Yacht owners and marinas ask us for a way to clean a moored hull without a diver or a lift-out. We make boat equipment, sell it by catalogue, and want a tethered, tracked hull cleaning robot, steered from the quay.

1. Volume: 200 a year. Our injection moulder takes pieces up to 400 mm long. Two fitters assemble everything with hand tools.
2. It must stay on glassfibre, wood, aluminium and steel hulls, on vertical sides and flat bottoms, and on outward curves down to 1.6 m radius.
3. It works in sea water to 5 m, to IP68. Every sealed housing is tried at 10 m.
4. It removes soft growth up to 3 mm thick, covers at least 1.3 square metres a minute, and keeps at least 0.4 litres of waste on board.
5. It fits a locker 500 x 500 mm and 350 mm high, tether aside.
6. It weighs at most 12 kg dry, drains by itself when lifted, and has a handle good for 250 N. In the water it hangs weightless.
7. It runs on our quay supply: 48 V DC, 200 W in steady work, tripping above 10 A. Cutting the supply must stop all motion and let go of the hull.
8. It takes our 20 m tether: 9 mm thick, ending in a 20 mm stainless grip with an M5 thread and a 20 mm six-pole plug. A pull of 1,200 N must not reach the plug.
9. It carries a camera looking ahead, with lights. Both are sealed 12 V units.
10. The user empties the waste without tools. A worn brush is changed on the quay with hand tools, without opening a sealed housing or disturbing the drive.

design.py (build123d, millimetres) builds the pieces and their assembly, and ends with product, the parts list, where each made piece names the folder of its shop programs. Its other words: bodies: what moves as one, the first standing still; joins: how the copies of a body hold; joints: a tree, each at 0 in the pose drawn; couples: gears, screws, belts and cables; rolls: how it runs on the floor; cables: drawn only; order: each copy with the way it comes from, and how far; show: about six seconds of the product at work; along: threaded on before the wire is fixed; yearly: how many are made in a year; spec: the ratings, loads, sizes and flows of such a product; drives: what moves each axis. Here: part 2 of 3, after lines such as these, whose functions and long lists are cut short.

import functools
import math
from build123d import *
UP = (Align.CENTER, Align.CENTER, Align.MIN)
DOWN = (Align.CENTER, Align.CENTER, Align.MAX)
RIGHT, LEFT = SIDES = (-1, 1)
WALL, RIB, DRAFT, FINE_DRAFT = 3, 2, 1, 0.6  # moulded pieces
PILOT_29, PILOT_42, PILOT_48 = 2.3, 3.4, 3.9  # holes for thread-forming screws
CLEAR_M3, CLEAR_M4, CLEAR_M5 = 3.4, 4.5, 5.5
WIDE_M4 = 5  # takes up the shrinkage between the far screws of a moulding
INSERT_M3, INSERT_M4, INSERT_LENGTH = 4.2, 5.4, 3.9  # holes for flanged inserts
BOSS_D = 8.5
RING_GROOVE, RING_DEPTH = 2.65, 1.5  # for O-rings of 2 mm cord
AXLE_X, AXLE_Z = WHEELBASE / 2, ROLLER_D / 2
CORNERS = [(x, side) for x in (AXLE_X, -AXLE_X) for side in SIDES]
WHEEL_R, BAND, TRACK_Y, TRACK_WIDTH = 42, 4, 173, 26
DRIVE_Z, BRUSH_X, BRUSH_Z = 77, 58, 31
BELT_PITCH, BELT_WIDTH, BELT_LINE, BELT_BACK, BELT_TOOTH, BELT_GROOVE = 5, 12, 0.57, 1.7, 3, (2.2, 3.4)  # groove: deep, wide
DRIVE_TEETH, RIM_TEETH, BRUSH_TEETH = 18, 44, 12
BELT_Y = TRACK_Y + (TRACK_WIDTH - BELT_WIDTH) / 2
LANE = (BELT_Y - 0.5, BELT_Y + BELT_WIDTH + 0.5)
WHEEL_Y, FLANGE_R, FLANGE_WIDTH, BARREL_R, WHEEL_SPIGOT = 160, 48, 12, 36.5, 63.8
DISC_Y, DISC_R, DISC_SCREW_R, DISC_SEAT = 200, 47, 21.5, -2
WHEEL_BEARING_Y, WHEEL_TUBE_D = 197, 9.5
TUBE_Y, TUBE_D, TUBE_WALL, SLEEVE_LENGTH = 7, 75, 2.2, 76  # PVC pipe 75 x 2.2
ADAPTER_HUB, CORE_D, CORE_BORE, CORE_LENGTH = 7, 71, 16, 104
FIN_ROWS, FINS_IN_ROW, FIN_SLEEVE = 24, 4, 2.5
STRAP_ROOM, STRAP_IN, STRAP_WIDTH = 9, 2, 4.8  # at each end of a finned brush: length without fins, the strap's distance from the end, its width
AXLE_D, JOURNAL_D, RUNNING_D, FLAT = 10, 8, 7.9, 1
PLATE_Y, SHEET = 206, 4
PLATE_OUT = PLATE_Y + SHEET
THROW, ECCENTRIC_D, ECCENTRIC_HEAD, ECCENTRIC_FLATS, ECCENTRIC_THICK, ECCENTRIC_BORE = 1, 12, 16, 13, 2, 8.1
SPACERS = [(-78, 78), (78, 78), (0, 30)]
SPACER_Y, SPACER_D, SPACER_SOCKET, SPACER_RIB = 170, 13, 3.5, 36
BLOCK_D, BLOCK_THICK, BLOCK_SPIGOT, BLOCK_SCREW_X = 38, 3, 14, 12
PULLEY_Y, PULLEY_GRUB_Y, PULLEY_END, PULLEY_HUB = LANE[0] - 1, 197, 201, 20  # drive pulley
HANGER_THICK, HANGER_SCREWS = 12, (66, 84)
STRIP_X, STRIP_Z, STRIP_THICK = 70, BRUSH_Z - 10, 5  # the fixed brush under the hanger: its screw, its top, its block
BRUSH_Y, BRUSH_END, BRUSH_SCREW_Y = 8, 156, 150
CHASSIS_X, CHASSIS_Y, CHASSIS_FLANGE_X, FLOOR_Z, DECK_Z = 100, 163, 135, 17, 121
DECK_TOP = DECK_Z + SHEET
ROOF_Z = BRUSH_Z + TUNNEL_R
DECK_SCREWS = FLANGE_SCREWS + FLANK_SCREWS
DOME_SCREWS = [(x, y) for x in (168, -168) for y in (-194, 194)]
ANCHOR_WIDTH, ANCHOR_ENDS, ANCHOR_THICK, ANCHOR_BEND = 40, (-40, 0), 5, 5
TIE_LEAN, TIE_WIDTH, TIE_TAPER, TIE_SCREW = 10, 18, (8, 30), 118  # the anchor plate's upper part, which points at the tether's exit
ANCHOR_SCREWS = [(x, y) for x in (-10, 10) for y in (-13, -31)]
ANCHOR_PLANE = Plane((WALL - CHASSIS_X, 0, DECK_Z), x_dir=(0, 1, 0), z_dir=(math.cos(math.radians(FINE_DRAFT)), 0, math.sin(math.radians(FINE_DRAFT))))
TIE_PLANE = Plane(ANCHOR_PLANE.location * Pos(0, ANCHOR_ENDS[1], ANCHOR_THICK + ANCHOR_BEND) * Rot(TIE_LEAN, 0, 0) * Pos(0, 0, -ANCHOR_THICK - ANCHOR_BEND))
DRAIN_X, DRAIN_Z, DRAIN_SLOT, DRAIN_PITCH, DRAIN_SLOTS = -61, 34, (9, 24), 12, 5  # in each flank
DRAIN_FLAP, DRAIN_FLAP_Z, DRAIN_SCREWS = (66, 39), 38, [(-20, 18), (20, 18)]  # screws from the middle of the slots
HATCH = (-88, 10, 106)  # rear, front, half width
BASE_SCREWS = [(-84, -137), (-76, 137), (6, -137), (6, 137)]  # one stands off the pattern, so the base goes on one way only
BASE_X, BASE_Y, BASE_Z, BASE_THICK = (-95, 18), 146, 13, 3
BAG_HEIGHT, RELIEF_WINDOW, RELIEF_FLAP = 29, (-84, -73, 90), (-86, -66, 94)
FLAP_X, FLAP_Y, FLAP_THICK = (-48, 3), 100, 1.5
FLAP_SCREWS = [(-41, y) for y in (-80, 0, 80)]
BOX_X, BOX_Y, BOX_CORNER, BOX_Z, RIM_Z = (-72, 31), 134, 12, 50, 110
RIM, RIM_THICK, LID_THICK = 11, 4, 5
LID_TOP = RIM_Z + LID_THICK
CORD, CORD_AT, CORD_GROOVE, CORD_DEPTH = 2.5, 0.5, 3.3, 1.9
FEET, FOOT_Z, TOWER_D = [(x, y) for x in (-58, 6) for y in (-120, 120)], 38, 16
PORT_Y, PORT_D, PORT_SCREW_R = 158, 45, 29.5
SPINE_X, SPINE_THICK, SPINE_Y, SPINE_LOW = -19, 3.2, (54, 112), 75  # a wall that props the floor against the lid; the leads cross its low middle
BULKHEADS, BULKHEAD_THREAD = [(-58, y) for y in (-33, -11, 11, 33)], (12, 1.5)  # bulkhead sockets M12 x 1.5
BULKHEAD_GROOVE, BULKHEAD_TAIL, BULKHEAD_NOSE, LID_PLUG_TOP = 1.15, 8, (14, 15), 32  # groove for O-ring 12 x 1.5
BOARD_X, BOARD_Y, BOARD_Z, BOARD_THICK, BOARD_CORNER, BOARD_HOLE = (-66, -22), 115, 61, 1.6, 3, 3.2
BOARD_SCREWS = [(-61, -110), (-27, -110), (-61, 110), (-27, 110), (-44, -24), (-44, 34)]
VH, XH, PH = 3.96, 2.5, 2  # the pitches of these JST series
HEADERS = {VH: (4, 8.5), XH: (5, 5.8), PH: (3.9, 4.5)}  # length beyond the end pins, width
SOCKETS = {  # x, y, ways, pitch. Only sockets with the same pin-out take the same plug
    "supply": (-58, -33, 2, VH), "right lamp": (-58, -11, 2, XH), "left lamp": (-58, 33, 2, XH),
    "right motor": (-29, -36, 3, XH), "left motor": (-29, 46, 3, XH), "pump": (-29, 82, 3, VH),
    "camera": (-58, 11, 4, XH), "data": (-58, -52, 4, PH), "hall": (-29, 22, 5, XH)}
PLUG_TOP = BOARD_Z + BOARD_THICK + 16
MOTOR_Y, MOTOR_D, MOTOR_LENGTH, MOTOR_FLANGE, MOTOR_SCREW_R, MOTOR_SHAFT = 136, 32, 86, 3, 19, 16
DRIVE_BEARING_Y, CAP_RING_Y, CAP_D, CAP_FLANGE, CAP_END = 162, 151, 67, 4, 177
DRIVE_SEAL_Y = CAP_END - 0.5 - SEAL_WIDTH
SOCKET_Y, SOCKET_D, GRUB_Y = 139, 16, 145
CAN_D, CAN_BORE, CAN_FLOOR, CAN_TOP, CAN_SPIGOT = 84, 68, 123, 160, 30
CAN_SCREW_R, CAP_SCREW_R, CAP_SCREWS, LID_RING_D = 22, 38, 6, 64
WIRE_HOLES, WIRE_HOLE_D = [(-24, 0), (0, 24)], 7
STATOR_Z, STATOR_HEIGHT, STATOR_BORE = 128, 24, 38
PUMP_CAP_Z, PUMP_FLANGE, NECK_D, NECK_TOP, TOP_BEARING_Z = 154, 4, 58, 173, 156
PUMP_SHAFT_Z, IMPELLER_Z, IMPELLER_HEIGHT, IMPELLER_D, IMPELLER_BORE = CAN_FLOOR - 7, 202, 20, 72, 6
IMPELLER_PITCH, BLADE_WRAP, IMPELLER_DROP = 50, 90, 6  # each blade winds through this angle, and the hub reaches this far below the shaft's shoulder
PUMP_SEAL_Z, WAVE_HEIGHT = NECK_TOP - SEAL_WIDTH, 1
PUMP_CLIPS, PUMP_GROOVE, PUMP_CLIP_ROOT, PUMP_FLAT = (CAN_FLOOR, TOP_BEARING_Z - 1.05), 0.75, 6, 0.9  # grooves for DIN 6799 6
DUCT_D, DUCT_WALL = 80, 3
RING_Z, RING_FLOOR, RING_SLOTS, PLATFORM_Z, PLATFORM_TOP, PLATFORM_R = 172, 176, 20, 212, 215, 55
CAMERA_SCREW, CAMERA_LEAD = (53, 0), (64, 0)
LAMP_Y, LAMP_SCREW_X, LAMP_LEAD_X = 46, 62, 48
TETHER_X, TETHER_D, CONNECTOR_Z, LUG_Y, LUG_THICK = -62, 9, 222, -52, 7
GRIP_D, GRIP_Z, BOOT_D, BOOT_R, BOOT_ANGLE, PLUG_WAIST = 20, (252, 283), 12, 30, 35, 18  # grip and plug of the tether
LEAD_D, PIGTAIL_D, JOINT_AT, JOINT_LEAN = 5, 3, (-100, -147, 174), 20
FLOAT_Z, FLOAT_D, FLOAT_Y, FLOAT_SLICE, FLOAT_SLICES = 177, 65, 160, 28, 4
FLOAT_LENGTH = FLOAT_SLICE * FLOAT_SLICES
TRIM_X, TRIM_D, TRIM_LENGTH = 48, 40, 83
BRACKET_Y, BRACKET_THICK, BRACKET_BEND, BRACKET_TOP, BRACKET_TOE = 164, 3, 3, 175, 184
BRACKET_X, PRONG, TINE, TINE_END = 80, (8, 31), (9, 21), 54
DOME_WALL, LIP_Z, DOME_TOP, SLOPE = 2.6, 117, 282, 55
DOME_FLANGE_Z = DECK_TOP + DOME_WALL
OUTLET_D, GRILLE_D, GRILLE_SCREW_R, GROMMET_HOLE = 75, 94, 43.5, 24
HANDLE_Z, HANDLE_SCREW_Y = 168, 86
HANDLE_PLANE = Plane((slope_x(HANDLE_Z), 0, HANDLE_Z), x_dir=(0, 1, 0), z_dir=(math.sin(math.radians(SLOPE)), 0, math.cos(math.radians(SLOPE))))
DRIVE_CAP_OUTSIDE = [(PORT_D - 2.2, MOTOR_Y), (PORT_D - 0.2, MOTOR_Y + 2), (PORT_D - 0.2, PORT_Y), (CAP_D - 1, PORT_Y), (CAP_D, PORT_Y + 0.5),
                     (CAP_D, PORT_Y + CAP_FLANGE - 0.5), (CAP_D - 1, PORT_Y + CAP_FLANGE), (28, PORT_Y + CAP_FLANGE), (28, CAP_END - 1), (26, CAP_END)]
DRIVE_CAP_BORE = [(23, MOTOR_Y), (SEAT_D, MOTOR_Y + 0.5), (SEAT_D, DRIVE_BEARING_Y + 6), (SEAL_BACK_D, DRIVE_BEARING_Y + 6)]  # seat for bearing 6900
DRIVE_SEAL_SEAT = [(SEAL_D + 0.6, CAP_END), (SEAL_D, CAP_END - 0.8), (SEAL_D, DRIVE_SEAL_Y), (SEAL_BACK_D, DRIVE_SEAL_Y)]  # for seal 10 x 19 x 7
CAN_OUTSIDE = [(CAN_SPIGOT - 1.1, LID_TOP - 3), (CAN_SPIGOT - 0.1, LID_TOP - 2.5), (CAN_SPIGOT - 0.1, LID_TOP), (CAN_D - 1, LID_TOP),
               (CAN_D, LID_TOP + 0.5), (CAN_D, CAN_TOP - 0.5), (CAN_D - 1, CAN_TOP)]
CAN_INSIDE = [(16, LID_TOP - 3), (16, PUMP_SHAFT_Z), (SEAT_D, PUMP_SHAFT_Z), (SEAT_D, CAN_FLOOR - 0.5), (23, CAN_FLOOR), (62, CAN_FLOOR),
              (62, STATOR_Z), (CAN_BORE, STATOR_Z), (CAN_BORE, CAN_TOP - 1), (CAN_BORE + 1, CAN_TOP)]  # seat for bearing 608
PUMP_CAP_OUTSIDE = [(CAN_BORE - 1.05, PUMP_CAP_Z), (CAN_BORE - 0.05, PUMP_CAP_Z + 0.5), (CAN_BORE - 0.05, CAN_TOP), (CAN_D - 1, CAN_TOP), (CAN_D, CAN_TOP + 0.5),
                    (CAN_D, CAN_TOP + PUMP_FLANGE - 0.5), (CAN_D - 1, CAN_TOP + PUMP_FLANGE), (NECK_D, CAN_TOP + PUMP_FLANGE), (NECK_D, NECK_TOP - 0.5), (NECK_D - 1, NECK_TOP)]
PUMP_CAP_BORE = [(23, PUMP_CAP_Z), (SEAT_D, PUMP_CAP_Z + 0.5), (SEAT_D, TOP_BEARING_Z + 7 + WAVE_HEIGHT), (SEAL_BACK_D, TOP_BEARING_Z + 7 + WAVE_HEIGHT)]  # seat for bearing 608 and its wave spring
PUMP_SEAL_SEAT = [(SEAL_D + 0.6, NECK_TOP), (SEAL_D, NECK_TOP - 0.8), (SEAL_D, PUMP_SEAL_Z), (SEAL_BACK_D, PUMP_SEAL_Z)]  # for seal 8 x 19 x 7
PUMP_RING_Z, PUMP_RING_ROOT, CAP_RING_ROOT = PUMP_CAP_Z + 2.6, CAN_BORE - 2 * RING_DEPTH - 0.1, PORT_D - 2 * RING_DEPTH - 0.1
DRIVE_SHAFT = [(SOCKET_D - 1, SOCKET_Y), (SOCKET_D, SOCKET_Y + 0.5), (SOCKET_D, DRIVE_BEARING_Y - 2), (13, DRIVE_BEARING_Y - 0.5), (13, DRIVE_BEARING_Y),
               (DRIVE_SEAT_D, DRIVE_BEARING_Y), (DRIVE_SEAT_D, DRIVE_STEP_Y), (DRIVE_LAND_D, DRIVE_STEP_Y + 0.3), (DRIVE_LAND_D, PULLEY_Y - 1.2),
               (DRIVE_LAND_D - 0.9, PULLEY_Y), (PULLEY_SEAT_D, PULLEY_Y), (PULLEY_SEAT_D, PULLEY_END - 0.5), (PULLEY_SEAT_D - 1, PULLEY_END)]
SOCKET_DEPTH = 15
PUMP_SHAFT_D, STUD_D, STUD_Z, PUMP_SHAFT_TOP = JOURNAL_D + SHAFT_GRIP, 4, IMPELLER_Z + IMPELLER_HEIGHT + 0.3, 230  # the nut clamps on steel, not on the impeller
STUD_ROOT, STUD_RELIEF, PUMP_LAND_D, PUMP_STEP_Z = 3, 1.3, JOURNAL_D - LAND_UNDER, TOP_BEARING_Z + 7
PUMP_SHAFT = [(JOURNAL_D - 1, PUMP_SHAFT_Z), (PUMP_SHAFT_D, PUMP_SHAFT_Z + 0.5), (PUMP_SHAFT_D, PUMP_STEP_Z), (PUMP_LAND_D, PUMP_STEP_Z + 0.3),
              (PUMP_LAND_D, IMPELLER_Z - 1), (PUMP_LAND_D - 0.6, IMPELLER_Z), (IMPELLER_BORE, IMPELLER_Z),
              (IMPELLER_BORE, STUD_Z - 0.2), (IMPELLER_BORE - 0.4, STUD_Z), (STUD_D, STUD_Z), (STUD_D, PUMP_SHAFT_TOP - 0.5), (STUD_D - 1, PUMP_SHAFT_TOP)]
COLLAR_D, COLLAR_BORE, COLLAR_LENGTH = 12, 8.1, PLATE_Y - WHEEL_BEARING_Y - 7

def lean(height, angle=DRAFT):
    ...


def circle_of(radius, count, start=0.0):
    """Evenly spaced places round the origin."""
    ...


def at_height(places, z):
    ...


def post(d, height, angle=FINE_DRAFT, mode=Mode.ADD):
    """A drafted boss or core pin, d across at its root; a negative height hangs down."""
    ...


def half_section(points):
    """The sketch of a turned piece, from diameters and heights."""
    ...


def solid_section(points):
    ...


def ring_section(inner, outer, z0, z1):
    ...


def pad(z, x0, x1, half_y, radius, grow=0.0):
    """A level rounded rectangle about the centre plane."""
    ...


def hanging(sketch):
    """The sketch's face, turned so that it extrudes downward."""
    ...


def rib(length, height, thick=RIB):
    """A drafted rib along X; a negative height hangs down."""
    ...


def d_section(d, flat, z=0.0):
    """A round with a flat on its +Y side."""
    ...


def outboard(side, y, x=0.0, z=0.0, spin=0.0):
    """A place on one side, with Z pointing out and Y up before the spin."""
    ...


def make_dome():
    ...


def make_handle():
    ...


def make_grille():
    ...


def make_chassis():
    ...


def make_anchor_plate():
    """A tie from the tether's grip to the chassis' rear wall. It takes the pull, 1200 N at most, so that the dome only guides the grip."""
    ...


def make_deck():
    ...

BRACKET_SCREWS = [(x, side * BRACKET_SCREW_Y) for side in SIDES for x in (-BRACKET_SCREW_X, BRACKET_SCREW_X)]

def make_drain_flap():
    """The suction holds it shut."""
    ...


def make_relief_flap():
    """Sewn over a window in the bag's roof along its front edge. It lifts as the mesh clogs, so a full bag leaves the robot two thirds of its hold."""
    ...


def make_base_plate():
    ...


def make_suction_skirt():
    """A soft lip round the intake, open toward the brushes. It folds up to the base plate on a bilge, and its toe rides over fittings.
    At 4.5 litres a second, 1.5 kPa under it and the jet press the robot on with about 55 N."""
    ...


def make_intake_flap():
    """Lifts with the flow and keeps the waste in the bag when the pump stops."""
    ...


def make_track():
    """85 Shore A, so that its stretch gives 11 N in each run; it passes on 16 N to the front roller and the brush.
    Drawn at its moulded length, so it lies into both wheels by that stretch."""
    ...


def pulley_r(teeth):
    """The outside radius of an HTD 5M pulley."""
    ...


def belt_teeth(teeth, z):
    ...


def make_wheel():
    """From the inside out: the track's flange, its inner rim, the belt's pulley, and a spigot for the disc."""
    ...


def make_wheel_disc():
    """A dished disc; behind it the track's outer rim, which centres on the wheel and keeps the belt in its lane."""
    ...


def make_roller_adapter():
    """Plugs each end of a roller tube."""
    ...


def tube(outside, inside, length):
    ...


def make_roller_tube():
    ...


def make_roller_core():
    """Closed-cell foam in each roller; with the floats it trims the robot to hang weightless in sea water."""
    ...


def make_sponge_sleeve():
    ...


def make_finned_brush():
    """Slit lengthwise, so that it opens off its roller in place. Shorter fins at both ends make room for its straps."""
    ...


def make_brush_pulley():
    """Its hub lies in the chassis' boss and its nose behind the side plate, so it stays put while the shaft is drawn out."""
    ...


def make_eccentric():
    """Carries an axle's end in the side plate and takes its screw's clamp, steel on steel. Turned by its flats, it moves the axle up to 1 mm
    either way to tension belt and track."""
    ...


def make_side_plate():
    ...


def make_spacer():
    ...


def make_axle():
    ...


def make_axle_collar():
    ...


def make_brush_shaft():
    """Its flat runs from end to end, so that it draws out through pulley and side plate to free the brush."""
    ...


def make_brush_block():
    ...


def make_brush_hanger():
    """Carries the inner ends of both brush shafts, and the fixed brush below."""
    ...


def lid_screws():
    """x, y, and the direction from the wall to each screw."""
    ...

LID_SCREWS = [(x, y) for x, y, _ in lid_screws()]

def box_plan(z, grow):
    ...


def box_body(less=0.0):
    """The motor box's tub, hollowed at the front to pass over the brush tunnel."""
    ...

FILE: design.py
def make_motor_box():
    """Works at 5 m of water and is tried at 10."""
    under, (gap, end) = RIM_Z - RIM_THICK, SPINE_Y
    with BuildPart() as spine:
        with Locations(Location((SPINE_X, 0, BOX_Z + WALL), (0, 0, 90))):
            add(rib(2 * end, RIM_Z - BOX_Z - WALL, SPINE_THICK))
        with BuildSketch(Plane.YZ) as notch:
            Polygon((8 - gap, SPINE_LOW), (gap - 8, SPINE_LOW), (gap, RIM_Z + 1), (-gap, RIM_Z + 1), align=None)
            fillet(notch.vertices().group_by(Axis.Y)[0], 6)
        extrude(amount=2 * SPINE_X, mode=Mode.SUBTRACT)
    with BuildPart() as part:
        add(box_body())
        extrude(hanging(box_plan(RIM_Z, RIM)), amount=RIM_THICK, taper=DRAFT)
        with Locations(*[Location((x, y, under + 1), (0, 0, angle)) for x, y, angle in lid_screws()]):
            post(BOSS_D, -11)
            with Locations((-5.5, 0)):
                Box(5, RIB, 10, align=DOWN)
        with Locations(*at_height(FEET, BOX_Z + 1)):
            post(BOSS_D + 0.5, FOOT_Z - BOX_Z - 1)
        for side in SIDES:
            with Locations(outboard(side, BOX_Y - 8, 0, DRIVE_Z)):
                post(PORT_D + 6.4, PORT_Y - BOX_Y + 8)
                with PolarLocations(PORT_SCREW_R, 4, start_angle=45):
                    post(BOSS_D + 0.2, PORT_Y - BOX_Y + 8)
                    with Locations((-4, 0)):
                        Box(4, WALL, PORT_Y - BOX_Y + 7, align=UP)
        add(box_body(WALL), mode=Mode.SUBTRACT)
        add(spine.part)
        with Locations(*at_height(BOARD_SCREWS, BOX_Z + WALL)):
            post(6, BOARD_Z - BOX_Z - WALL)
        with Locations(*at_height(BOARD_SCREWS, BOARD_Z)):
            post(PILOT_29, -8.6, mode=Mode.SUBTRACT)
        with Locations(*at_height(LID_SCREWS, RIM_Z)):
            post(PILOT_42, -12, mode=Mode.SUBTRACT)
        with Locations(*at_height(FEET, FOOT_Z)):
            post(PILOT_42, 11.5, mode=Mode.SUBTRACT)
        for side in SIDES:
            with Locations(outboard(side, PORT_Y, 0, DRIVE_Z)):
                Cylinder(PORT_D / 2, PORT_Y - BOX_Y + 9, align=DOWN, mode=Mode.SUBTRACT)
                Cone(PORT_D / 2, PORT_D / 2 + 0.7, 1.5, align=DOWN, mode=Mode.SUBTRACT)
                with PolarLocations(PORT_SCREW_R, 4, start_angle=45):
                    post(PILOT_42, BOX_Y + 2 - PORT_Y, mode=Mode.SUBTRACT)
        with BuildSketch(Plane.XY.offset(RIM_Z)):
            add(box_plan(0, CORD_AT + CORD_GROOVE / 2))
            add(box_plan(0, CORD_AT - CORD_GROOVE / 2), mode=Mode.SUBTRACT)
        extrude(amount=-CORD_DEPTH, mode=Mode.SUBTRACT)
    return part.part


CAN_SCREWS = circle_of(CAN_SCREW_R, 4, 45)
LID_GROOVE = (LID_RING_D, LID_RING_D + 2 * RING_GROOVE)


def make_box_lid():
    with BuildPart() as part:
        extrude(box_plan(0, RIM), amount=LID_THICK)
        for d, places in ((WIDE_M4, LID_SCREWS), (CLEAR_M4, CAN_SCREWS), (BULKHEAD_THREAD[0], BULKHEADS), (WIRE_HOLE_D, WIRE_HOLES), (CAN_SPIGOT, [(0, 0)])):
            with Locations(*places):
                Cylinder(d / 2, LID_THICK, align=UP, mode=Mode.SUBTRACT)
        revolve(ring_section(*LID_GROOVE, LID_THICK - RING_DEPTH, LID_THICK), mode=Mode.SUBTRACT)
    return part.part


def make_control_board():
    with BuildPart() as part:
        with BuildSketch():
            add(pad(0, *BOARD_X, BOARD_Y, BOARD_CORNER))
            with Locations(*BOARD_SCREWS):
                Circle(BOARD_HOLE / 2, mode=Mode.SUBTRACT)
            with Locations(*[(x, y + (k - (ways - 1) / 2) * pitch) for x, y, ways, pitch in SOCKETS.values() if pitch == VH for k in range(ways)]):
                Circle(0.85, mode=Mode.SUBTRACT)  # pins of the JST VH headers
        extrude(amount=BOARD_THICK)
    return part.part


MOTOR_SCREWS, PORT_SCREWS, MOTOR_TAP = circle_of(MOTOR_SCREW_R, 4), circle_of(PORT_SCREW_R, 4, 45), 9


def make_drive_cap():
    with BuildPart() as part:
        revolve(half_section(DRIVE_CAP_OUTSIDE + DRIVE_SEAL_SEAT + DRIVE_CAP_BORE[::-1]))
        revolve(ring_section(CAP_RING_ROOT, PORT_D, CAP_RING_Y - RING_GROOVE / 2, CAP_RING_Y + RING_GROOVE / 2), mode=Mode.SUBTRACT)
        with Locations(*at_height(MOTOR_SCREWS, MOTOR_Y)):
            Cylinder(1.5, MOTOR_TAP, align=UP, mode=Mode.SUBTRACT)  # M3
        with Locations(*at_height(PORT_SCREWS, PORT_Y)):
            Cylinder(CLEAR_M4 / 2, CAP_FLANGE, align=UP, mode=Mode.SUBTRACT)
    return part.part


def make_drive_shaft():
    """Runs in the gearhead and in one bearing, which the drive cap centres to each other; the pulley overhangs."""
    with BuildPart() as part:
        revolve(solid_section(DRIVE_SHAFT))
        with Locations((0, 0, SOCKET_Y)):
            Cylinder(JOURNAL_D / 2, SOCKET_DEPTH, align=UP, mode=Mode.SUBTRACT)
        with Locations((0, JOURNAL_D - FLAT, PULLEY_Y)):
            Box(JOURNAL_D, JOURNAL_D, PULLEY_END - PULLEY_Y, align=UP, mode=Mode.SUBTRACT)
        with Locations(Location((0, 0, GRUB_Y), (-90, 0, 0))):
            Cylinder(2, SOCKET_D, align=UP, mode=Mode.SUBTRACT)  # M4
    return part.part


# ---------------------------------------------------------------- pump

PUMP_CAP_SCREWS, CAN_TAP, NECK_TAP = circle_of(CAP_SCREW_R, CAP_SCREWS), 8, 9


def make_pump_can():
    with BuildPart() as part:
        revolve(half_section(CAN_OUTSIDE + CAN_INSIDE[::-1]))
        for d, places in ((4, CAN_SCREWS), (WIRE_HOLE_D, WIRE_HOLES)):  # M4, and the ways for the leads
            with Locations(*at_height(places, LID_TOP)):
                Cylinder(d / 2, CAN_FLOOR - LID_TOP, align=UP, mode=Mode.SUBTRACT)
        with Locations(*at_height(PUMP_CAP_SCREWS, CAN_TOP)):
            Cylinder(1.5, CAN_TAP, align=DOWN, mode=Mode.SUBTRACT)  # M3
    return part.part


def make_pump_cap():
    with BuildPart() as part:
        revolve(half_section(PUMP_CAP_OUTSIDE + PUMP_SEAL_SEAT + PUMP_CAP_BORE[::-1]))
        revolve(ring_section(PUMP_RING_ROOT, CAN_BORE, PUMP_RING_Z - RING_GROOVE / 2, PUMP_RING_Z + RING_GROOVE / 2), mode=Mode.SUBTRACT)
        with Locations(*at_height(PUMP_CAP_SCREWS, CAN_TOP)):
            Cylinder(CLEAR_M3 / 2, PUMP_FLANGE, align=UP, mode=Mode.SUBTRACT)
        with Locations(*at_height(CAN_SCREWS, NECK_TOP)):
            Cylinder(1.5, NECK_TAP, align=DOWN, mode=Mode.SUBTRACT)  # M3
    return part.part


def make_pump_shaft():
    with BuildPart() as part:
        revolve(solid_section(PUMP_SHAFT))
        for z in PUMP_CLIPS:
            revolve(ring_section(PUMP_CLIP_ROOT, JOURNAL_D + 1, z, z + PUMP_GROOVE), mode=Mode.SUBTRACT)
        revolve(ring_section(STUD_ROOT, STUD_D + 1, STUD_Z, STUD_Z + STUD_RELIEF), mode=Mode.SUBTRACT)  # behind the M4 thread
        with Locations((0, IMPELLER_BORE - PUMP_FLAT, IMPELLER_Z)):
            Box(IMPELLER_BORE, IMPELLER_BORE, STUD_Z - IMPELLER_Z, align=UP, mode=Mode.SUBTRACT)
    return part.part


def make_impeller():
    """Three broad blades that throw the water up when they turn anticlockwise from above: 8 kPa at 4.5 litres a second and 2800 rpm, for 0.38 N m with the seal."""
    rise = IMPELLER_PITCH * BLADE_WRAP / 360
    start = (IMPELLER_HEIGHT - IMPELLER_DROP - rise) / 2
    with BuildPart() as blade:
        with BuildSketch(Plane.XZ):
            Polygon((7, start - 1.9), (IMPELLER_D / 2, start - 0.9), (IMPELLER_D / 2, start + 0.9), (7, start + 1.9), align=None)
        with BuildLine():
            Helix(IMPELLER_PITCH, rise, IMPELLER_D / 4, center=(0, 0, start), lefthand=True)
        sweep(is_frenet=True)
    with BuildPart() as part:
        with Locations((0, 0, -IMPELLER_DROP)):
            Cylinder(10, IMPELLER_HEIGHT + IMPELLER_DROP, align=UP)
        with PolarLocations(0, 3, start_angle=10):
            add(blade.part)
        Cylinder(JOURNAL_D / 2 + 0.2, IMPELLER_DROP, align=DOWN, mode=Mode.SUBTRACT)
        extrude(d_section(IMPELLER_BORE + 0.2, PUMP_FLAT), amount=IMPELLER_HEIGHT, mode=Mode.SUBTRACT)
    return part.part


LAMPS = [(LAMP_SCREW_X, side * LAMP_Y) for side in SIDES]
LAMP_LEADS = [(LAMP_LEAD_X, side * LAMP_Y) for side in SIDES]


def make_inlet_ring():
    """The slotted ring on the pump; its platform carries the duct, the camera, the lamps and a clip for the tether's plug."""
    bore = DUCT_D - 2 * DUCT_WALL
    with BuildPart() as part:
        with BuildSketch(Plane.XY.offset(PLATFORM_Z)):
            Circle(PLATFORM_R)
            add(pad(0, 20, 70, LAMP_Y + 10, 8))
            with Locations((-22, LUG_Y + 10)):
                Rectangle(44, 20)
        extrude(amount=PLATFORM_TOP - PLATFORM_Z)
        with BuildSketch(Plane.XZ.offset(-LUG_Y)):
            with Locations((TETHER_X, CONNECTOR_Z)):
                Circle(PLUG_WAIST / 2 + 3)
            Polygon((TETHER_X, PLATFORM_Z), (-24, PLATFORM_Z), (-24, PLATFORM_TOP), (TETHER_X + 8, CONNECTOR_Z), align=None)
            with Locations((TETHER_X, CONNECTOR_Z)):
                Circle(PLUG_WAIST / 2 + 0.1, mode=Mode.SUBTRACT)
                jaw = PLUG_WAIST / 2 - 0.5
                Polygon((-jaw, 0), (jaw, 0), (jaw, 4), (jaw + 1.5, 7), (jaw + 1.5, 14), (-jaw - 1.5, 14), (-jaw - 1.5, 7), (-jaw, 4), align=None, mode=Mode.SUBTRACT)
        extrude(amount=-LUG_THICK)
        with Locations((0, 0, RING_Z)):
            Cylinder(DUCT_D / 2 - 0.5, PLATFORM_Z - RING_Z, align=UP)
            Cylinder(NECK_D / 2 + 0.2, NECK_TOP - RING_Z, align=UP, mode=Mode.SUBTRACT)
            Cylinder(7, RING_FLOOR - RING_Z, align=UP, mode=Mode.SUBTRACT)
        revolve(half_section([(DUCT_D + 0.5, PLATFORM_TOP), (DUCT_D + 5, PLATFORM_TOP), (DUCT_D + 5, PLATFORM_TOP + 6), (DUCT_D + 2, PLATFORM_TOP + 6), (DUCT_D + 0.5, PLATFORM_TOP + 5)]))
        with Locations((0, 0, RING_FLOOR)):
            Cylinder(bore / 2, PLATFORM_TOP - RING_FLOOR, align=UP, mode=Mode.SUBTRACT)
        with Locations((0, 0, RING_FLOOR + 1)):
            with PolarLocations(bore / 2, RING_SLOTS):
                Box(8, 9, 22, align=UP, mode=Mode.SUBTRACT)
        with Locations(*at_height(CAN_SCREWS, RING_Z)):
            Cylinder(CLEAR_M3 / 2, RING_FLOOR - RING_Z, align=UP, mode=Mode.SUBTRACT)
        for d, places in ((CLEAR_M4, [CAMERA_SCREW, *LAMPS]), (7.3, [CAMERA_LEAD, *LAMP_LEADS])):
            with Locations(*at_height(places, PLATFORM_Z)):
                Cylinder(d / 2, PLATFORM_TOP - PLATFORM_Z, align=UP, mode=Mode.SUBTRACT)
    return part.part


DUCT_LENGTH = 62


def make_duct():
    return tube(DUCT_D, DUCT_D - 2 * DUCT_WALL, DUCT_LENGTH)


# ---------------------------------------------------------------- floats

def make_float_disc():
    with BuildPart() as part:
        Cylinder(FLOAT_D / 2, FLOAT_SLICE, align=UP)
        fillet(part.edges().filter_by(GeomType.CIRCLE), 1.5)
        with BuildSketch():  # for the bracket's tines
            with Locations(*[(end * sum(TINE) / 2, BRACKET_TOP - BRACKET_THICK / 2 - FLOAT_Z) for end in (-1, 1)]):
                SlotOverall(TINE[1] - TINE[0] + 2, BRACKET_THICK + 0.5)
        extrude(amount=FLOAT_SLICE, mode=Mode.SUBTRACT)
    return part.part


def make_saddle_float():
    r, centre = FLOAT_D / 2, FLOAT_Z - DECK_TOP
    with BuildPart() as part:
        with BuildSketch() as outline:
            with BuildLine():
                cradle = CenterArc((0, centre), r, 180, 130)
                Polyline(cradle @ 1, (32, (cradle @ 1).Y), (32, 0), (-77, 0), (-77, 65), (-r, 65), cradle @ 0)
            make_face()
            fillet(outline.vertices().filter_by_position(Axis.Y, 64, 66), 5)
            with Locations((TRIM_X, TRIM_D / 2)):
                Circle(TRIM_D / 2, mode=Mode.SUBTRACT)
        extrude(amount=FLOAT_LENGTH)
    return part.part


def make_trim_float():
    with BuildPart() as part:
        Cylinder(TRIM_D / 2, TRIM_LENGTH, align=UP)
    return part.part


def bracket_outline(unrolled=0.0):
    """The float bracket from above, or its blank if the prongs are unrolled by that much."""
    heel = BRACKET_Y + BRACKET_THICK + BRACKET_BEND + 1
    with BuildSketch() as sketch:
        with Locations((0, (heel + BRACKET_TOE) / 2)):
            RectangleRounded(2 * BRACKET_X, BRACKET_TOE - heel, 3)
        for (x0, x1), y0, y1 in ((PRONG, FLOAT_Y - unrolled, heel), (TINE, TINE_END - unrolled, FLOAT_Y - unrolled)):
            with Locations(*[(end * (x0 + x1) / 2, (y0 + y1) / 2) for end in (-1, 1)]):
                Rectangle(x1 - x0, y1 - y0)
        with Locations(*BRACKET_SCREWS[2:]):
            Circle(CLEAR_M4 / 2, mode=Mode.SUBTRACT)
    return sketch.sketch


def make_float_bracket():
    """A foot, two upright prongs, and two tines that run through the float discs."""
    t, r, top = BRACKET_THICK, BRACKET_BEND, BRACKET_TOP - DECK_TOP
    with BuildPart() as part:
        with BuildSketch(Plane.YZ) as section:
            Polygon((BRACKET_TOE, 0), (BRACKET_TOE, t), (BRACKET_Y + t, t), (BRACKET_Y + t, top), (TINE_END, top), (TINE_END, top - t), (BRACKET_Y, top - t), (BRACKET_Y, 0), align=None)
            for radius, corners in ((r, [(BRACKET_Y + t, t), (BRACKET_Y, top - t)]), (r + t, [(BRACKET_Y, 0), (BRACKET_Y + t, top)])):
                fillet([v for v in section.vertices() if any(math.dist((v.X, v.Y), c) < 0.1 for c in corners)], radius)
        extrude(amount=BRACKET_X, both=True)
        extrude(bracket_outline(), amount=top, mode=Mode.INTERSECT)
    return part.part


# ---------------------------------------------------------------- bought parts

def pan_screw(d, length, head, high, point):
    """Cross-recessed pan head; a tapping screw has a long point."""
    with BuildPart() as part:
        revolve(solid_section([(max(d - 2 * point, 0.2 * d), -length), (d, point - length), (d, 0), (head, 0), (head, 0.55 * high), (0.64 * head, high)]))
        with Locations((0, 0, high)):
            Box(0.55 * head, 0.12 * head, 0.55 * high, align=DOWN, mode=Mode.SUBTRACT)
            Box(0.12 * head, 0.55 * head, 0.55 * high, align=DOWN, mode=Mode.SUBTRACT)
    return part.part


def tapping_screw(d, length):
    return pan_screw(d, length, 1.9 * d, 0.83 * d, 0.8 * d)


def socket_screw(d, length, button=False):
    head, high, key = {3: (5.7, 1.65, 2), 4: (7.6, 2.2, 2.5), 5: (9.5, 2.75, 3)}[d] if button else {3: (5.5, 3, 2.5), 4: (7, 4, 3)}[d]
    top = [(head, 0.15 * high), (0.85 * head, 0.55 * high), (0.45 * head, high)] if button else [(head, 0.9 * high), (0.9 * head, high)]
    with BuildPart() as part:
        revolve(solid_section([(0.76 * d, -length), (d, 0.12 * d - length), (d, 0), (head, 0), *top]))
        with BuildSketch(Plane.XY.offset(high)):
            RegularPolygon(key / 2, 6, major_radius=False)
        extrude(amount=-0.55 * high, mode=Mode.SUBTRACT)
    return part.part


def set_screw(d, length):
    with BuildPart() as part:
        revolve(solid_section([(0.77 * d, -length), (d, 0.12 * d - length), (d, 0)]))
        with BuildSketch():
            RegularPolygon(d / 4, 6, major_radius=False)
        extrude(amount=-2, mode=Mode.SUBTRACT)
    return part.part


def nut(d, flats, body, collar=0.0):
    with BuildPart() as part:
        with BuildSketch():
            RegularPolygon(flats / 2, 6, major_radius=False)
        extrude(amount=body)
        if collar:
            Cylinder(0.46 * flats, body + collar, align=UP)
        Cylinder(d / 2, body + collar, align=UP, mode=Mode.SUBTRACT)
    return part.part


def turned(*points):
    with BuildPart() as part:
        revolve(half_section(points))
    return part.part


def flanged_insert(d, hole, flange):
    """Its knurl is drawn plain."""
    return turned((d, -INSERT_LENGTH), (hole + 0.04, -INSERT_LENGTH), (hole + 0.04, 0), (flange, 0), (flange, 1), (d, 1))


def flanged_bush(bore, outside, length, flange):
    return turned((bore, -length), (outside - 0.6, -length), (outside, 0.5 - length), (outside, 0), (flange, 0), (flange, 1), (bore, 1))


def shaft_seal(shaft):
    """Twin-lip seal, 19 x 7."""
    return turned((19.1, 0), (19.1, 7), (16.5, 7), (16.5, 2), (shaft + 3, 2), (shaft + 3, 6), (shaft - 0.2, 5.5), (shaft - 0.2, 5), (shaft + 1, 2.5), (shaft - 0.2, 0.6), (shaft - 0.2, 0))


def e_clip(groove, outside, thick):
    with BuildPart() as part:
        with BuildSketch():
            Circle(outside / 2)
            Circle(groove / 2, mode=Mode.SUBTRACT)
            with Locations((outside / 2, 0)):
                Rectangle(outside, 0.85 * groove, mode=Mode.SUBTRACT)
        extrude(amount=thick)
    return part.part


def o_ring(bore, cord=2):
    with BuildPart() as part:
        Torus((bore + cord) / 2, cord / 2)
    return part.part


def lid_seal():
    path = box_plan(0, CORD_AT).wire()
    with BuildPart() as part:
        with BuildSketch(Plane(path @ 0, z_dir=path % 0)):
            Circle(CORD / 2)
        sweep(path=path)
    return part.part


def bearing_608():
    """Its inner and outer ring; the balls are drawn as a bead of the outer one that runs in the inner one's race."""
    with BuildPart() as inner:
        add(tube(12.5, 8, 7))
        with Locations((0, 0, 3.5)):
            Torus(7.5, 2.1, mode=Mode.SUBTRACT)
    with BuildPart() as outer:
        add(tube(22, 13.1, 7))
        with Locations((0, 0, 3.5)):
            Torus(7.5, 2)
    return inner.part, outer.part

def bulkhead_socket():
    """Screws into the lid on an O-ring; its contacts are moulded in, with a pigtail on the dry side. Each is keyed to its own plug."""
    d, (nose, top) = BULKHEAD_THREAD[0], BULKHEAD_NOSE
    with BuildPart() as part:
        with BuildSketch():
            RegularPolygon(9, 6, major_radius=False)
        extrude(amount=5)
        revolve(ring_section(d, d + 4.2, 0, BULKHEAD_GROOVE), mode=Mode.SUBTRACT)
        revolve(solid_section([(d - 1.5, -BULKHEAD_TAIL), (d, 0.75 - BULKHEAD_TAIL), (d, 5), (nose, 5), (nose, top - 0.5), (nose - 1, top)]))
    return part.part


def tether_grip():
    """Comes on the tether: a stainless sleeve in which the aramid core is potted, with a tapped tang, and a moulded bend relief above."""
    low, high = GRIP_Z
    with BuildPart() as lead:
        with BuildSketch(Plane.XY.offset(high)):
            Circle(BOOT_D / 2)
            Circle(TETHER_D / 2, mode=Mode.SUBTRACT)
        revolve(axis=Axis((0, BOOT_R, high), (-1, 0, 0)), revolution_arc=BOOT_ANGLE)
        revolve(half_section([(TETHER_D, low), (GRIP_D, low), (GRIP_D, high - 1), (GRIP_D - 2, high), (TETHER_D, high)]))
    with BuildPart() as part:
        with BuildSketch(TIE_PLANE.offset(ANCHOR_THICK)):
            with Locations((0, TIE_SCREW + 7)):
                SlotOverall(30, 14, rotation=90)
        extrude(amount=3)
        with Locations(TIE_PLANE.location * Pos(0, TIE_SCREW, ANCHOR_THICK)):
            Cylinder(6, 5, align=UP)
            Cylinder(2.5, 5, align=UP, mode=Mode.SUBTRACT)  # M5
        with Locations((TETHER_X, 0)):
            add(lead.part)
    return part.part


def drive_pulley():
    with BuildPart() as part:
        extrude(belt_teeth(DRIVE_TEETH, PULLEY_Y), amount=LANE[1] - PULLEY_Y)
        revolve(solid_section([(PULLEY_HUB, LANE[1]), (PULLEY_HUB, PULLEY_END - 0.5), (PULLEY_HUB - 1, PULLEY_END)]))
        extrude(d_section(JOURNAL_D + 0.01, FLAT - 0.02, PULLEY_Y), amount=PULLEY_END - PULLEY_Y, mode=Mode.SUBTRACT)
        with Locations(Location((0, 0, PULLEY_GRUB_Y), (-90, 0, 0))):
            Cylinder(2, PULLEY_HUB, align=UP, mode=Mode.SUBTRACT)
    return part.part


def belt(wheel_x, x, z, teeth):
    """From a wheel to a pulley at x, z, drawn in x and z. The teeth that lie in grooves are left out."""
    span, heading = math.hypot(x - wheel_x, z - AXLE_Z), math.degrees(math.atan2(z - AXLE_Z, x - wheel_x))
    big, small = pulley_r(RIM_TEETH), pulley_r(teeth)
    slant = math.asin((big - small) / span)
    free = span * math.cos(slant)

    def loop(grow):
        ends = [[(centre + (r + grow) * math.sin(slant), way * (r + grow) * math.cos(slant)) for way in (1, -1)] for centre, r in ((0, big), (span, small))]
        with BuildSketch() as sketch:
            with BuildLine():
                ThreePointArc(ends[0][0], (-big - grow, 0), ends[0][1])
                ThreePointArc(ends[1][0], (span + small + grow, 0), ends[1][1])
                for run in zip(*ends):
                    Line(*run)
            make_face()
        return sketch.sketch

    with BuildSketch() as outline:
        add(loop(BELT_BACK))
        add(loop(0), mode=Mode.SUBTRACT)
        with Locations(*[Rot(0, 0, -way * math.degrees(slant)) * Pos(s, way * big) for way in (1, -1) for s in range(3 * BELT_PITCH, int(free) - 8, BELT_PITCH)]):
            Circle(BELT_TOOTH / 2)
    with BuildPart() as part:
        with BuildSketch():
            with Locations(Location((wheel_x, AXLE_Z), heading)):
                add(outline.sketch)
        extrude(amount=BELT_WIDTH)
    return part.part


def gearmotor_case():
    with BuildPart() as part:
        revolve(half_section([(0, -MOTOR_LENGTH), (MOTOR_D - 4, -MOTOR_LENGTH), (MOTOR_D - 1, 2 - MOTOR_LENGTH), (MOTOR_D - 1, -38), (MOTOR_D, -38), (MOTOR_D, -MOTOR_FLANGE),
                              (44, -MOTOR_FLANGE), (44, 0), (21.9, 0), (21.9, 2), (JOURNAL_D + 0.1, 2), (JOURNAL_D + 0.1, -6), (0, -6)]))
        with Locations(*MOTOR_SCREWS):
            Cylinder(CLEAR_M3 / 2, MOTOR_FLANGE, align=DOWN, mode=Mode.SUBTRACT)
    return part.part


def gearmotor_output():
    with BuildPart() as part:
        extrude(d_section(JOURNAL_D, 0.5, 4), amount=MOTOR_SHAFT - 4)
        with Locations((0, 0, 4)):
            Cylinder(JOURNAL_D / 2, 9.9, align=DOWN)
    return part.part


def stator():
    return turned((STATOR_BORE, 4), (STATOR_BORE + 4, 4), (STATOR_BORE + 6, 0), (CAN_BORE - 0.05, 0), (CAN_BORE - 0.05, STATOR_HEIGHT - 4), (CAN_BORE - 4, STATOR_HEIGHT - 4),
                  (CAN_BORE - 6, STATOR_HEIGHT), (STATOR_BORE + 6, STATOR_HEIGHT), (STATOR_BORE + 4, STATOR_HEIGHT - 4), (STATOR_BORE, STATOR_HEIGHT - 4))


def bristle_roller():
    """Twelve rows of nylon bristles, 70 across, on a core with a stainless set-screw collar; all are drawn as short as the hull bends them."""
    length = BRUSH_END - BRUSH_Y
    with BuildPart() as part:
        Cylinder(11, length, align=UP)
        with Locations(*[(0, 0, 1 + 17 * k) for k in range(8)]):
            with PolarLocations((BRUSH_Z + 10) / 2, 12):
                Box(BRUSH_Z - 10.1, 3, 14, align=UP)
        Cylinder(AXLE_D / 2 + 0.03, length, align=UP, mode=Mode.SUBTRACT)
        with Locations(Location((0, 0, BRUSH_SCREW_Y - BRUSH_Y), (-90, 0, 0))):
            Cylinder(2, 12, align=UP, mode=Mode.SUBTRACT)
    return part.part


def strip_brush():
    """Two fixed rows of nylon bristles on a block, with its screw between them; drawn as short as the hull bends them."""
    with BuildPart() as part:
        Box(24, 14, STRIP_THICK, align=DOWN)
        with Locations((-8, 0, -STRIP_THICK), (8, 0, -STRIP_THICK)):
            Box(6, 16, STRIP_Z - STRIP_THICK - 0.1, align=DOWN)
        Cylinder(CLEAR_M4 / 2, STRIP_THICK, align=DOWN, mode=Mode.SUBTRACT)
    return part.part


def brush_strap():
    """A cable tie, drawn closed and with its tail cut off; its head stays well below the fins' tips."""
    sleeve = TUBE_D + 2 * FIN_SLEEVE
    with BuildPart() as part:
        add(tube(sleeve + 2.4, sleeve - 0.4, STRAP_WIDTH))
        with Locations((sleeve / 2 + 0.2, 0, STRAP_WIDTH / 2)):
            Box(5.5, 8, 7.5, align=(Align.MIN, Align.CENTER, Align.CENTER))
    return part.part


def waste_bag():
    """A nylon mesh bag on a flat rim, for flakes, weed and shell; the mesh is drawn coarse."""
    with BuildPart() as part:
        extrude(pad(0, *HATCH, 8, 5), amount=FLOOR_Z - BASE_Z - BASE_THICK)
        extrude(pad(0, *HATCH, 8, -1), amount=BAG_HEIGHT)
        extrude(pad(0, *HATCH, 8, -1.6), amount=BAG_HEIGHT - 0.6, mode=Mode.SUBTRACT)
        extrude(pad(BAG_HEIGHT, *RELIEF_WINDOW, 3), amount=-1, mode=Mode.SUBTRACT)
        with Locations(((RELIEF_FLAP[1] + HATCH[1]) / 2 - 1, 0, BAG_HEIGHT)):
            with GridLocations(14, 14, 5, 14):
                Box(11, 11, 2, mode=Mode.SUBTRACT)
        with Locations(Location((sum(HATCH[:2]) / 2, 0, 16.5), (0, 90, 0))):
            with GridLocations(12, 14, 2, 14):
                Box(10, 11, HATCH[1] - HATCH[0], mode=Mode.SUBTRACT)
    return part.part


def camera():
    with BuildPart() as part:
        with Locations((58, 0, 0)):
            Box(24, 26, 26, align=UP)
        fillet(part.edges().filter_by(Axis.X), 4)
        with Locations(Location((70, 0, 13), (0, 90, 0))):
            Cylinder(9, 6, align=UP)
            with Locations((0, 0, 6)):
                Cylinder(6.5, 1, align=DOWN, mode=Mode.SUBTRACT)
        with Locations(CAMERA_LEAD):
            Cylinder(3.5, 5, align=DOWN)
        with Locations(CAMERA_SCREW):
            Cylinder(2, 9, align=UP, mode=Mode.SUBTRACT)
    return part.part


def lamp():
    with BuildPart() as part:
        with Locations(Location((42, 0, 12), (0, 90, 0))):
            Cylinder(10, 26, align=UP)
            with Locations((0, 0, 26)):
                Cylinder(11, 6, align=UP)
            with Locations((0, 0, 32)):
                Cone(5, 8.5, 2, align=DOWN, mode=Mode.SUBTRACT)
        with Locations((55, 0, 0)):
            Box(24, 12, 6, align=UP)
        with Locations((LAMP_LEAD_X, 0)):
            Cylinder(3.5, 5, align=DOWN)
        with Locations((LAMP_SCREW_X, 0)):
            Cylinder(2, 9, align=UP, mode=Mode.SUBTRACT)
    return part.part


def board_plug(ways, pitch):
    """A keyed wire-to-board header and its latched plug, as one piece."""
    ends, wide = HEADERS[pitch]
    length = (ways - 1) * pitch + ends
    with BuildPart() as part:
        Box(wide, length, 7, align=UP)
        Box(wide - 1.5, length - 1, PLUG_TOP - BOARD_Z - BOARD_THICK, align=UP)
        with Locations((wide / 2 - 0.5, 0, 7)):
            Box(1, 3, 6, align=UP)
    return part.part


if __name__ == "__main__":
    FLIP = Rot(180, 0, 0)
    upright = Plane.XZ.location  # for pieces whose outline is drawn in x and z
    hubs = [(x, side, 45 if x > 0 else 0) for x, side in CORNERS]
    hub = lambda y: [outboard(side, y, x, AXLE_Z, spin) for x, side, spin in hubs]
    drive = lambda y: [outboard(side, y, 0, DRIVE_Z) for side in SIDES]
    brush = lambda y: [outboard(side, y, BRUSH_X, BRUSH_Z, 180) for side in SIDES]
    spacer_places = lambda y: [outboard(side, y, x, z) for side in SIDES for x, z in SPACERS]
    level = lambda places, z: [Pos(x, y, z) for x, y in places]
    across = lambda y0, y1, z=0.0: [Pos(0, -y0, z) * upright, Pos(0, y1, z) * upright]
    handle_feet = [HANDLE_PLANE.location * Pos(side * HANDLE_SCREW_Y, 0) for side in SIDES]
    anchor = lambda z: [ANCHOR_PLANE.location * Pos(x, y, z) for x, y in ANCHOR_SCREWS]
    drains = lambda y, places=((0, 0),): [outboard(side, y, DRAIN_X + x, DRAIN_Z + z) for side in SIDES for x, z in places]
    tie_screw = TIE_PLANE.location * Pos(0, TIE_SCREW) * FLIP
    connector = outboard(RIGHT, -LUG_Y, TETHER_X, CONNECTOR_Z)
    sockets = lambda ways, pitch: level([s[:2] for s in SOCKETS.values() if s[2:] == (ways, pitch)], BOARD_Z + BOARD_THICK)

    wheel, disc, adapter, roller_tube, sponge, fins = make_wheel(), make_wheel_disc(), make_roller_adapter(), make_roller_tube(), make_sponge_sleeve(), make_finned_brush()
    track, eccentric, side_plate, spacer, axle, collar = make_track(), make_eccentric(), make_side_plate(), make_spacer(), make_axle(), make_axle_collar()
    brush_shaft, block, brush_pulley, drive_cap, drive_shaft = make_brush_shaft(), make_brush_block(), make_brush_pulley(), make_drive_cap(), make_drive_shaft()
    pulley, drive_belt, brush_belt, drain_flap = drive_pulley(), belt(-AXLE_X, 0, DRIVE_Z, DRIVE_TEETH), belt(AXLE_X, BRUSH_X, BRUSH_Z, BRUSH_TEETH), make_drain_flap()
    float_disc, saddle, trim, bracket, core = make_float_disc(), make_saddle_float(), make_trim_float(), make_float_bracket(), make_roller_core()
    (inner_608, outer_608), inner_6900, outer_6900 = bearing_608(), tube(13.8, 10, 6), tube(22, 14.4, 6)
    screw_13, screw_16, screw_50, plate_screw = tapping_screw(4.2, 13), tapping_screw(4.2, 16), tapping_screw(4.2, 50), tapping_screw(4.8, 50)
    small_screw, black_screw, anchor_screw = tapping_screw(2.9, 9.5), pan_screw(4, 8, 8, 3.1, 0.48), socket_screw(4, 8, True)
    thumb_screw = turned((0, -10), (3, -10), (4, -9.5), (4, 0), (15, 0), (16, 0.4), (16, 3.1), (15, 3.5), (0, 3.5))  # its knurl is drawn plain
    m3x10, m4x10, m4x12 = socket_screw(3, 10), socket_screw(4, 10), socket_screw(4, 12)
    button_m3, button_m4, button_m5, grub = socket_screw(3, 8, True), socket_screw(4, 12, True), socket_screw(5, 12, True), set_screw(4, 5)
    washer_m3, washer_m4, washer_m5, wide_washer, nut_m4 = tube(7, 3.2, 0.5), tube(9, 4.3, 0.8), tube(10, 5.3, 1), tube(25, 5.3, 1.5), nut(4, 7, 3.2, 1.8)
    insert_m4, insert_m5 = [turned((d, -8), (d + 1, -8), (d + 1, 0), (d, 0)) for d in (4, 5)]  # drawn at the root of their knurls
    flanged_m3, flanged_m4 = flanged_insert(3, INSERT_M3, 6.3), flanged_insert(4, INSERT_M4, 7.9)
    roller_bush, bulkhead, socket_ring = flanged_bush(AXLE_D + 0.08, 12, 9, 18), bulkhead_socket(), o_ring(BULKHEAD_THREAD[0], 1.5)
    lid_plug = turned((BULKHEAD_NOSE[0], 6), (18, 6), (18, 18), (13, 21), (8, LID_PLUG_TOP), (0, LID_PLUG_TOP), (0, BULKHEAD_NOSE[1]), BULKHEAD_NOSE)
    clip_6, drive_seal, drive_ring, pump_ring = e_clip(6, 12, 0.7), shaft_seal(AXLE_D), o_ring(42), o_ring(65)
    motor_case, motor_output, bristles, strap, led_lamp = gearmotor_case(), gearmotor_output(), bristle_roller(), brush_strap(), lamp()
    lamp_plug, motor_plug, lead_bush = board_plug(2, XH), board_plug(3, XH), flanged_bush(LEAD_D, WIRE_HOLE_D + 0.2, CAN_FLOOR - RIM_Z, 10)

    assembly = Compound(children=[
        Location() * make_chassis(),  # Chassis-1
        Location((0, 0, DECK_Z)) * make_deck(),  # Deck-1
        *[place * screw_16 for place in level(DECK_SCREWS, DECK_TOP)],  # Deck screw
        *[place * FLIP * flanged_m4 for place in level(DOME_SCREWS + BRACKET_SCREWS, DECK_Z)],  # Deck insert
        ANCHOR_PLANE.location * make_anchor_plate(),  # Anchor plate-1
        *[place * FLIP * washer_m4 for place in anchor(-WALL)],  # Anchor washer
        *[place * FLIP * anchor_screw for place in anchor(-WALL - 0.8)],  # Anchor screw
        Location() * tether_grip(),  # Tether grip-1
        tie_screw * socket_screw(5, 10, True),  # Grip screw-1
        *[place * drain_flap for place in drains(CHASSIS_Y)],  # Drain flap
        *[place * washer_m4 for place in drains(CHASSIS_Y + FLAP_THICK, DRAIN_SCREWS)],  # Drain washer
        *[place * button_m4 for place in drains(CHASSIS_Y + FLAP_THICK + 0.8, DRAIN_SCREWS)],  # Drain screw
        *[place * FLIP * nut_m4 for place in drains(CHASSIS_Y - WALL - lean(DECK_Z - DRAIN_Z - DRAIN_SCREWS[0][1], FINE_DRAFT), DRAIN_SCREWS)],  # Drain nut

        Location() * make_dome(),  # Dome-1
        *[place * washer_m4 for place in level(DOME_SCREWS, DOME_FLANGE_Z)],  # Dome washer
        *[place * black_screw for place in level(DOME_SCREWS, DOME_FLANGE_Z + 0.8)],  # Dome screw
        HANDLE_PLANE.location * make_handle(),  # Handle-1
        *[place * FLIP * insert_m5 for place in handle_feet],  # Handle insert
        *[place * FLIP * Pos(0, 0, DOME_WALL) * wide_washer for place in handle_feet],  # Handle washer
        *[place * FLIP * Pos(0, 0, DOME_WALL + 1.5) * button_m5 for place in handle_feet],  # Handle screw
        Location((0, 0, DOME_TOP)) * make_grille(),  # Grille-1
        *[place * FLIP * washer_m3 for place in level(circle_of(GRILLE_SCREW_R, 3), DOME_TOP - DOME_WALL)],  # Grille washer
        *[place * FLIP * small_screw for place in level(circle_of(GRILLE_SCREW_R, 3), DOME_TOP - DOME_WALL - 0.5)],  # Grille screw
        Location((TETHER_X, 0, DOME_TOP)) * turned((GRIP_D, -6), (GROMMET_HOLE - 1, -6), (GROMMET_HOLE + 1.5, -DOME_WALL), (GROMMET_HOLE, -DOME_WALL), (GROMMET_HOLE, 0), (GROMMET_HOLE + 3, 0), (GROMMET_HOLE + 2, 1.5), (GRIP_D, 1.5)),  # Tether grommet-1

        *[place * track for place in across(TRACK_Y, TRACK_Y + TRACK_WIDTH, AXLE_Z)],  # Track
        *[place * drive_belt for place in across(BELT_Y, BELT_Y + BELT_WIDTH)],  # Drive belt
        *[place * brush_belt for place in across(BELT_Y, BELT_Y + BELT_WIDTH)],  # Brush belt
        *[outboard(LEFT, 0, x, AXLE_Z) * axle for x in (AXLE_X, -AXLE_X)],  # Axle
        *[place * wheel for place in hub(WHEEL_Y)],  # Wheel
        *[place * disc for place in hub(DISC_Y)],  # Wheel disc
        *[place * Pos(x, y) * screw_50 for place in hub(DISC_Y + DISC_SEAT) for x, y in circle_of(DISC_SCREW_R, 4)],  # Disc screw
        *[place * outer_608 for place in hub(WHEEL_BEARING_Y)],  # Wheel bearing outer ring
        *[place * inner_608 for place in hub(WHEEL_BEARING_Y)],  # Wheel bearing inner ring
        *[place * collar for place in hub(PLATE_Y - COLLAR_LENGTH)],  # Axle collar
        *[outboard(side, PLATE_Y, x, AXLE_Z + THROW) * eccentric for x, side in CORNERS],  # Eccentric
        *[place * washer_m5 for place in hub(PLATE_OUT + ECCENTRIC_THICK)],  # Axle washer
        *[place * button_m5 for place in hub(PLATE_OUT + ECCENTRIC_THICK + 1)],  # Axle screw
        *[place * roller_tube for place in hub(TUBE_Y)],  # Roller tube
        *[place * core for place in hub(TUBE_Y + SLEEVE_LENGTH - CORE_LENGTH / 2)],  # Roller core
        *[place * adapter for place in hub(TUBE_Y + 2 * SLEEVE_LENGTH)],  # Roller adapter
        *[place * FLIP * adapter for place in hub(TUBE_Y)],  # Roller adapter
        *[place * FLIP * roller_bush for place in hub(TUBE_Y - WALL)],  # Roller bush
        *[place * sponge for place in hub(TUBE_Y) + hub(TUBE_Y + SLEEVE_LENGTH)[2:]],  # Sponge sleeve
        *[place * fins for place in hub(TUBE_Y + SLEEVE_LENGTH)[:2]],  # Finned brush
        *[place * strap for place in hub(TUBE_Y + SLEEVE_LENGTH + STRAP_IN)[:2] + hub(TUBE_Y + 2 * SLEEVE_LENGTH - STRAP_IN - STRAP_WIDTH)[:2]],  # Brush strap
        *[place * side_plate for place in across(PLATE_Y, PLATE_OUT)],  # Side plate
        *[place * spacer for place in spacer_places(SPACER_Y)],  # Spacer
        *[place * washer_m5 for place in spacer_places(PLATE_OUT)],  # Plate washer
        *[place * plate_screw for place in spacer_places(PLATE_OUT + 1)],  # Plate screw
        *[place * pulley for place in drive(0)],  # Drive pulley
        *[place * Pos(0, JOURNAL_D / 2 - FLAT + 5) * Rot(-90, 0, 0) * grub for place in drive(PULLEY_GRUB_Y)],  # Pulley set screw
        *[place * brush_pulley for place in brush(0)],  # Brush pulley

        *[place * brush_shaft for place in brush(0)],  # Brush shaft
        *[place * bristles for place in brush(BRUSH_Y)],  # Bristle roller
        *[place * Pos(0, AXLE_D / 2 - FLAT + 5) * Rot(-90, 0, 0) * grub for place in brush(BRUSH_SCREW_Y)],  # Brush set screw
        *[place * block for place in brush(0)],  # Brush block
        *[place * Pos(x, 0) * button_m3 for place in brush(PLATE_OUT + BLOCK_THICK) for x in (-BLOCK_SCREW_X, BLOCK_SCREW_X)],  # Block screw
        *[place * Pos(x, 0) * FLIP * flanged_m3 for place in brush(PLATE_Y) for x in (-BLOCK_SCREW_X, BLOCK_SCREW_X)],  # Block insert
        Location((BRUSH_X, HANGER_THICK / 2, BRUSH_Z)) * upright * make_brush_hanger(),  # Brush hanger-1
        *[Location((x, 0, ROOF_Z + WALL)) * screw_16 for x in HANGER_SCREWS],  # Hanger screw
        Location((STRIP_X, 0, STRIP_Z)) * strip_brush(),  # Strip brush-1
        Location((STRIP_X, 0, STRIP_Z - STRIP_THICK)) * FLIP * screw_16,  # Strip screw-1
        Location((0, 0, BASE_Z)) * make_base_plate(),  # Base plate-1
        *[place * FLIP * insert_m4 for place in level(BASE_SCREWS, BASE_Z + BASE_THICK)],  # Base insert
        *[place * FLIP * thumb_screw for place in level(BASE_SCREWS, BASE_Z)],  # Base screw
        Location() * make_suction_skirt(),  # Suction skirt-1
        Location((0, 0, BASE_Z + BASE_THICK)) * make_intake_flap(),  # Intake flap-1
        *[place * FLIP * button_m4 for place in level(FLAP_SCREWS, BASE_Z)],  # Flap screw
        *[place * washer_m4 for place in level(FLAP_SCREWS, BASE_Z + BASE_THICK + FLAP_THICK)],  # Flap washer
        *[place * nut_m4 for place in level(FLAP_SCREWS, BASE_Z + BASE_THICK + FLAP_THICK + 0.8)],  # Flap nut
        Location((0, 0, BASE_Z + BASE_THICK)) * waste_bag(),  # Waste bag-1
        Location((0, 0, BASE_Z + BASE_THICK + BAG_HEIGHT)) * make_relief_flap(),  # Relief flap-1

        Location() * make_motor_box(),  # Motor box-1
        *[place * FLIP * screw_13 for place in level(FEET, FOOT_Z - WALL)],  # Foot screw
        Location((0, 0, RIM_Z - CORD_DEPTH + CORD / 2)) * lid_seal(),  # Lid seal-1
        Location((0, 0, RIM_Z)) * make_box_lid(),  # Box lid-1
        *[place * screw_16 for place in level(LID_SCREWS, LID_TOP)],  # Lid screw
        *[place * FLIP * lead_bush for place in level(WIRE_HOLES, RIM_Z)],  # Lead bush
        *[place * bulkhead for place in level(BULKHEADS, LID_TOP)],  # Lid socket
        *[place * socket_ring for place in level(BULKHEADS, LID_TOP + BULKHEAD_GROOVE / 2)],  # Socket O-ring
        *[place * lid_plug for place in level(BULKHEADS, LID_TOP)],  # Lid plug
        Location((0, 0, BOARD_Z)) * make_control_board(),  # Control board-1
        *[place * small_screw for place in level(BOARD_SCREWS, BOARD_Z + BOARD_THICK)],  # Board screw
        sockets(2, VH)[0] * board_plug(2, VH),  # Power connector-1
        sockets(3, VH)[0] * board_plug(3, VH),  # Phase connector-1
        *[place * lamp_plug for place in sockets(2, XH)],  # Lamp connector
        *[place * motor_plug for place in sockets(3, XH)],  # Motor connector
        sockets(4, XH)[0] * board_plug(4, XH),  # Signal connector-1
        sockets(5, XH)[0] * board_plug(5, XH),  # Hall connector-1
        sockets(4, PH)[0] * board_plug(4, PH),  # Data connector-1
        *[place * motor_case for place in drive(MOTOR_Y)],  # Gearmotor
        *[place * motor_output for place in drive(MOTOR_Y)],  # Gearmotor output
        *[place * Pos(x, y) * FLIP * m3x10 for place in drive(MOTOR_Y - MOTOR_FLANGE) for x, y in MOTOR_SCREWS],  # Gearmotor screw
        *[place * drive_cap for place in drive(0)],  # Drive cap
        *[place * drive_ring for place in drive(CAP_RING_Y)],  # Drive O-ring
        *[place * Pos(x, y) * screw_16 for place in drive(PORT_Y + CAP_FLANGE) for x, y in PORT_SCREWS],  # Drive cap screw
        *[place * outer_6900 for place in drive(DRIVE_BEARING_Y)],  # Drive bearing outer ring
        *[place * inner_6900 for place in drive(DRIVE_BEARING_Y)],  # Drive bearing inner ring
        *[place * drive_seal for place in drive(DRIVE_SEAL_Y)],  # Drive seal
        *[place * drive_shaft for place in drive(0)],  # Drive shaft
        *[place * Pos(0, JOURNAL_D / 2 - 0.5 + 5) * Rot(-90, 0, 0) * grub for place in drive(GRUB_Y)],  # Drive set screw

        Location() * make_pump_can(),  # Pump can-1
        Location((0, 0, LID_TOP - RING_DEPTH + 1)) * pump_ring,  # Pump O-ring-1
        Location((0, 0, PUMP_RING_Z)) * pump_ring,  # Pump O-ring-2
        *[place * FLIP * m4x12 for place in level(CAN_SCREWS, RIM_Z)],  # Can screw
        Location((0, 0, STATOR_Z)) * stator(),  # Pump stator-1
        Location((0, 0, STATOR_Z + 2)) * tube(STATOR_BORE - 1.2, JOURNAL_D + 0.05, STATOR_HEIGHT - 4),  # Pump rotor-1
        Location() * make_pump_shaft(),  # Pump shaft-1
        *[Location((0, 0, z)) * clip_6 for z in (PUMP_CLIPS[0], PUMP_CLIPS[1] + 0.05)],  # Pump clip
        *[Location((0, 0, z)) * outer_608 for z in (PUMP_SHAFT_Z, TOP_BEARING_Z)],  # Pump bearing outer ring
        *[Location((0, 0, z)) * inner_608 for z in (PUMP_SHAFT_Z, TOP_BEARING_Z)],  # Pump bearing inner ring
        Location((0, 0, TOP_BEARING_Z + 7)) * tube(21.6, 17, WAVE_HEIGHT),  # Bearing spring-1
        Location((0, 0, PUMP_SEAL_Z)) * shaft_seal(JOURNAL_D),  # Pump seal-1
        Location() * make_pump_cap(),  # Pump cap-1
        *[place * m3x10 for place in level(PUMP_CAP_SCREWS, CAN_TOP + PUMP_FLANGE)],  # Pump cap screw
        Location((0, 0, IMPELLER_Z)) * make_impeller(),  # Impeller-1
        Location((0, 0, STUD_Z)) * washer_m4,  # Impeller washer-1
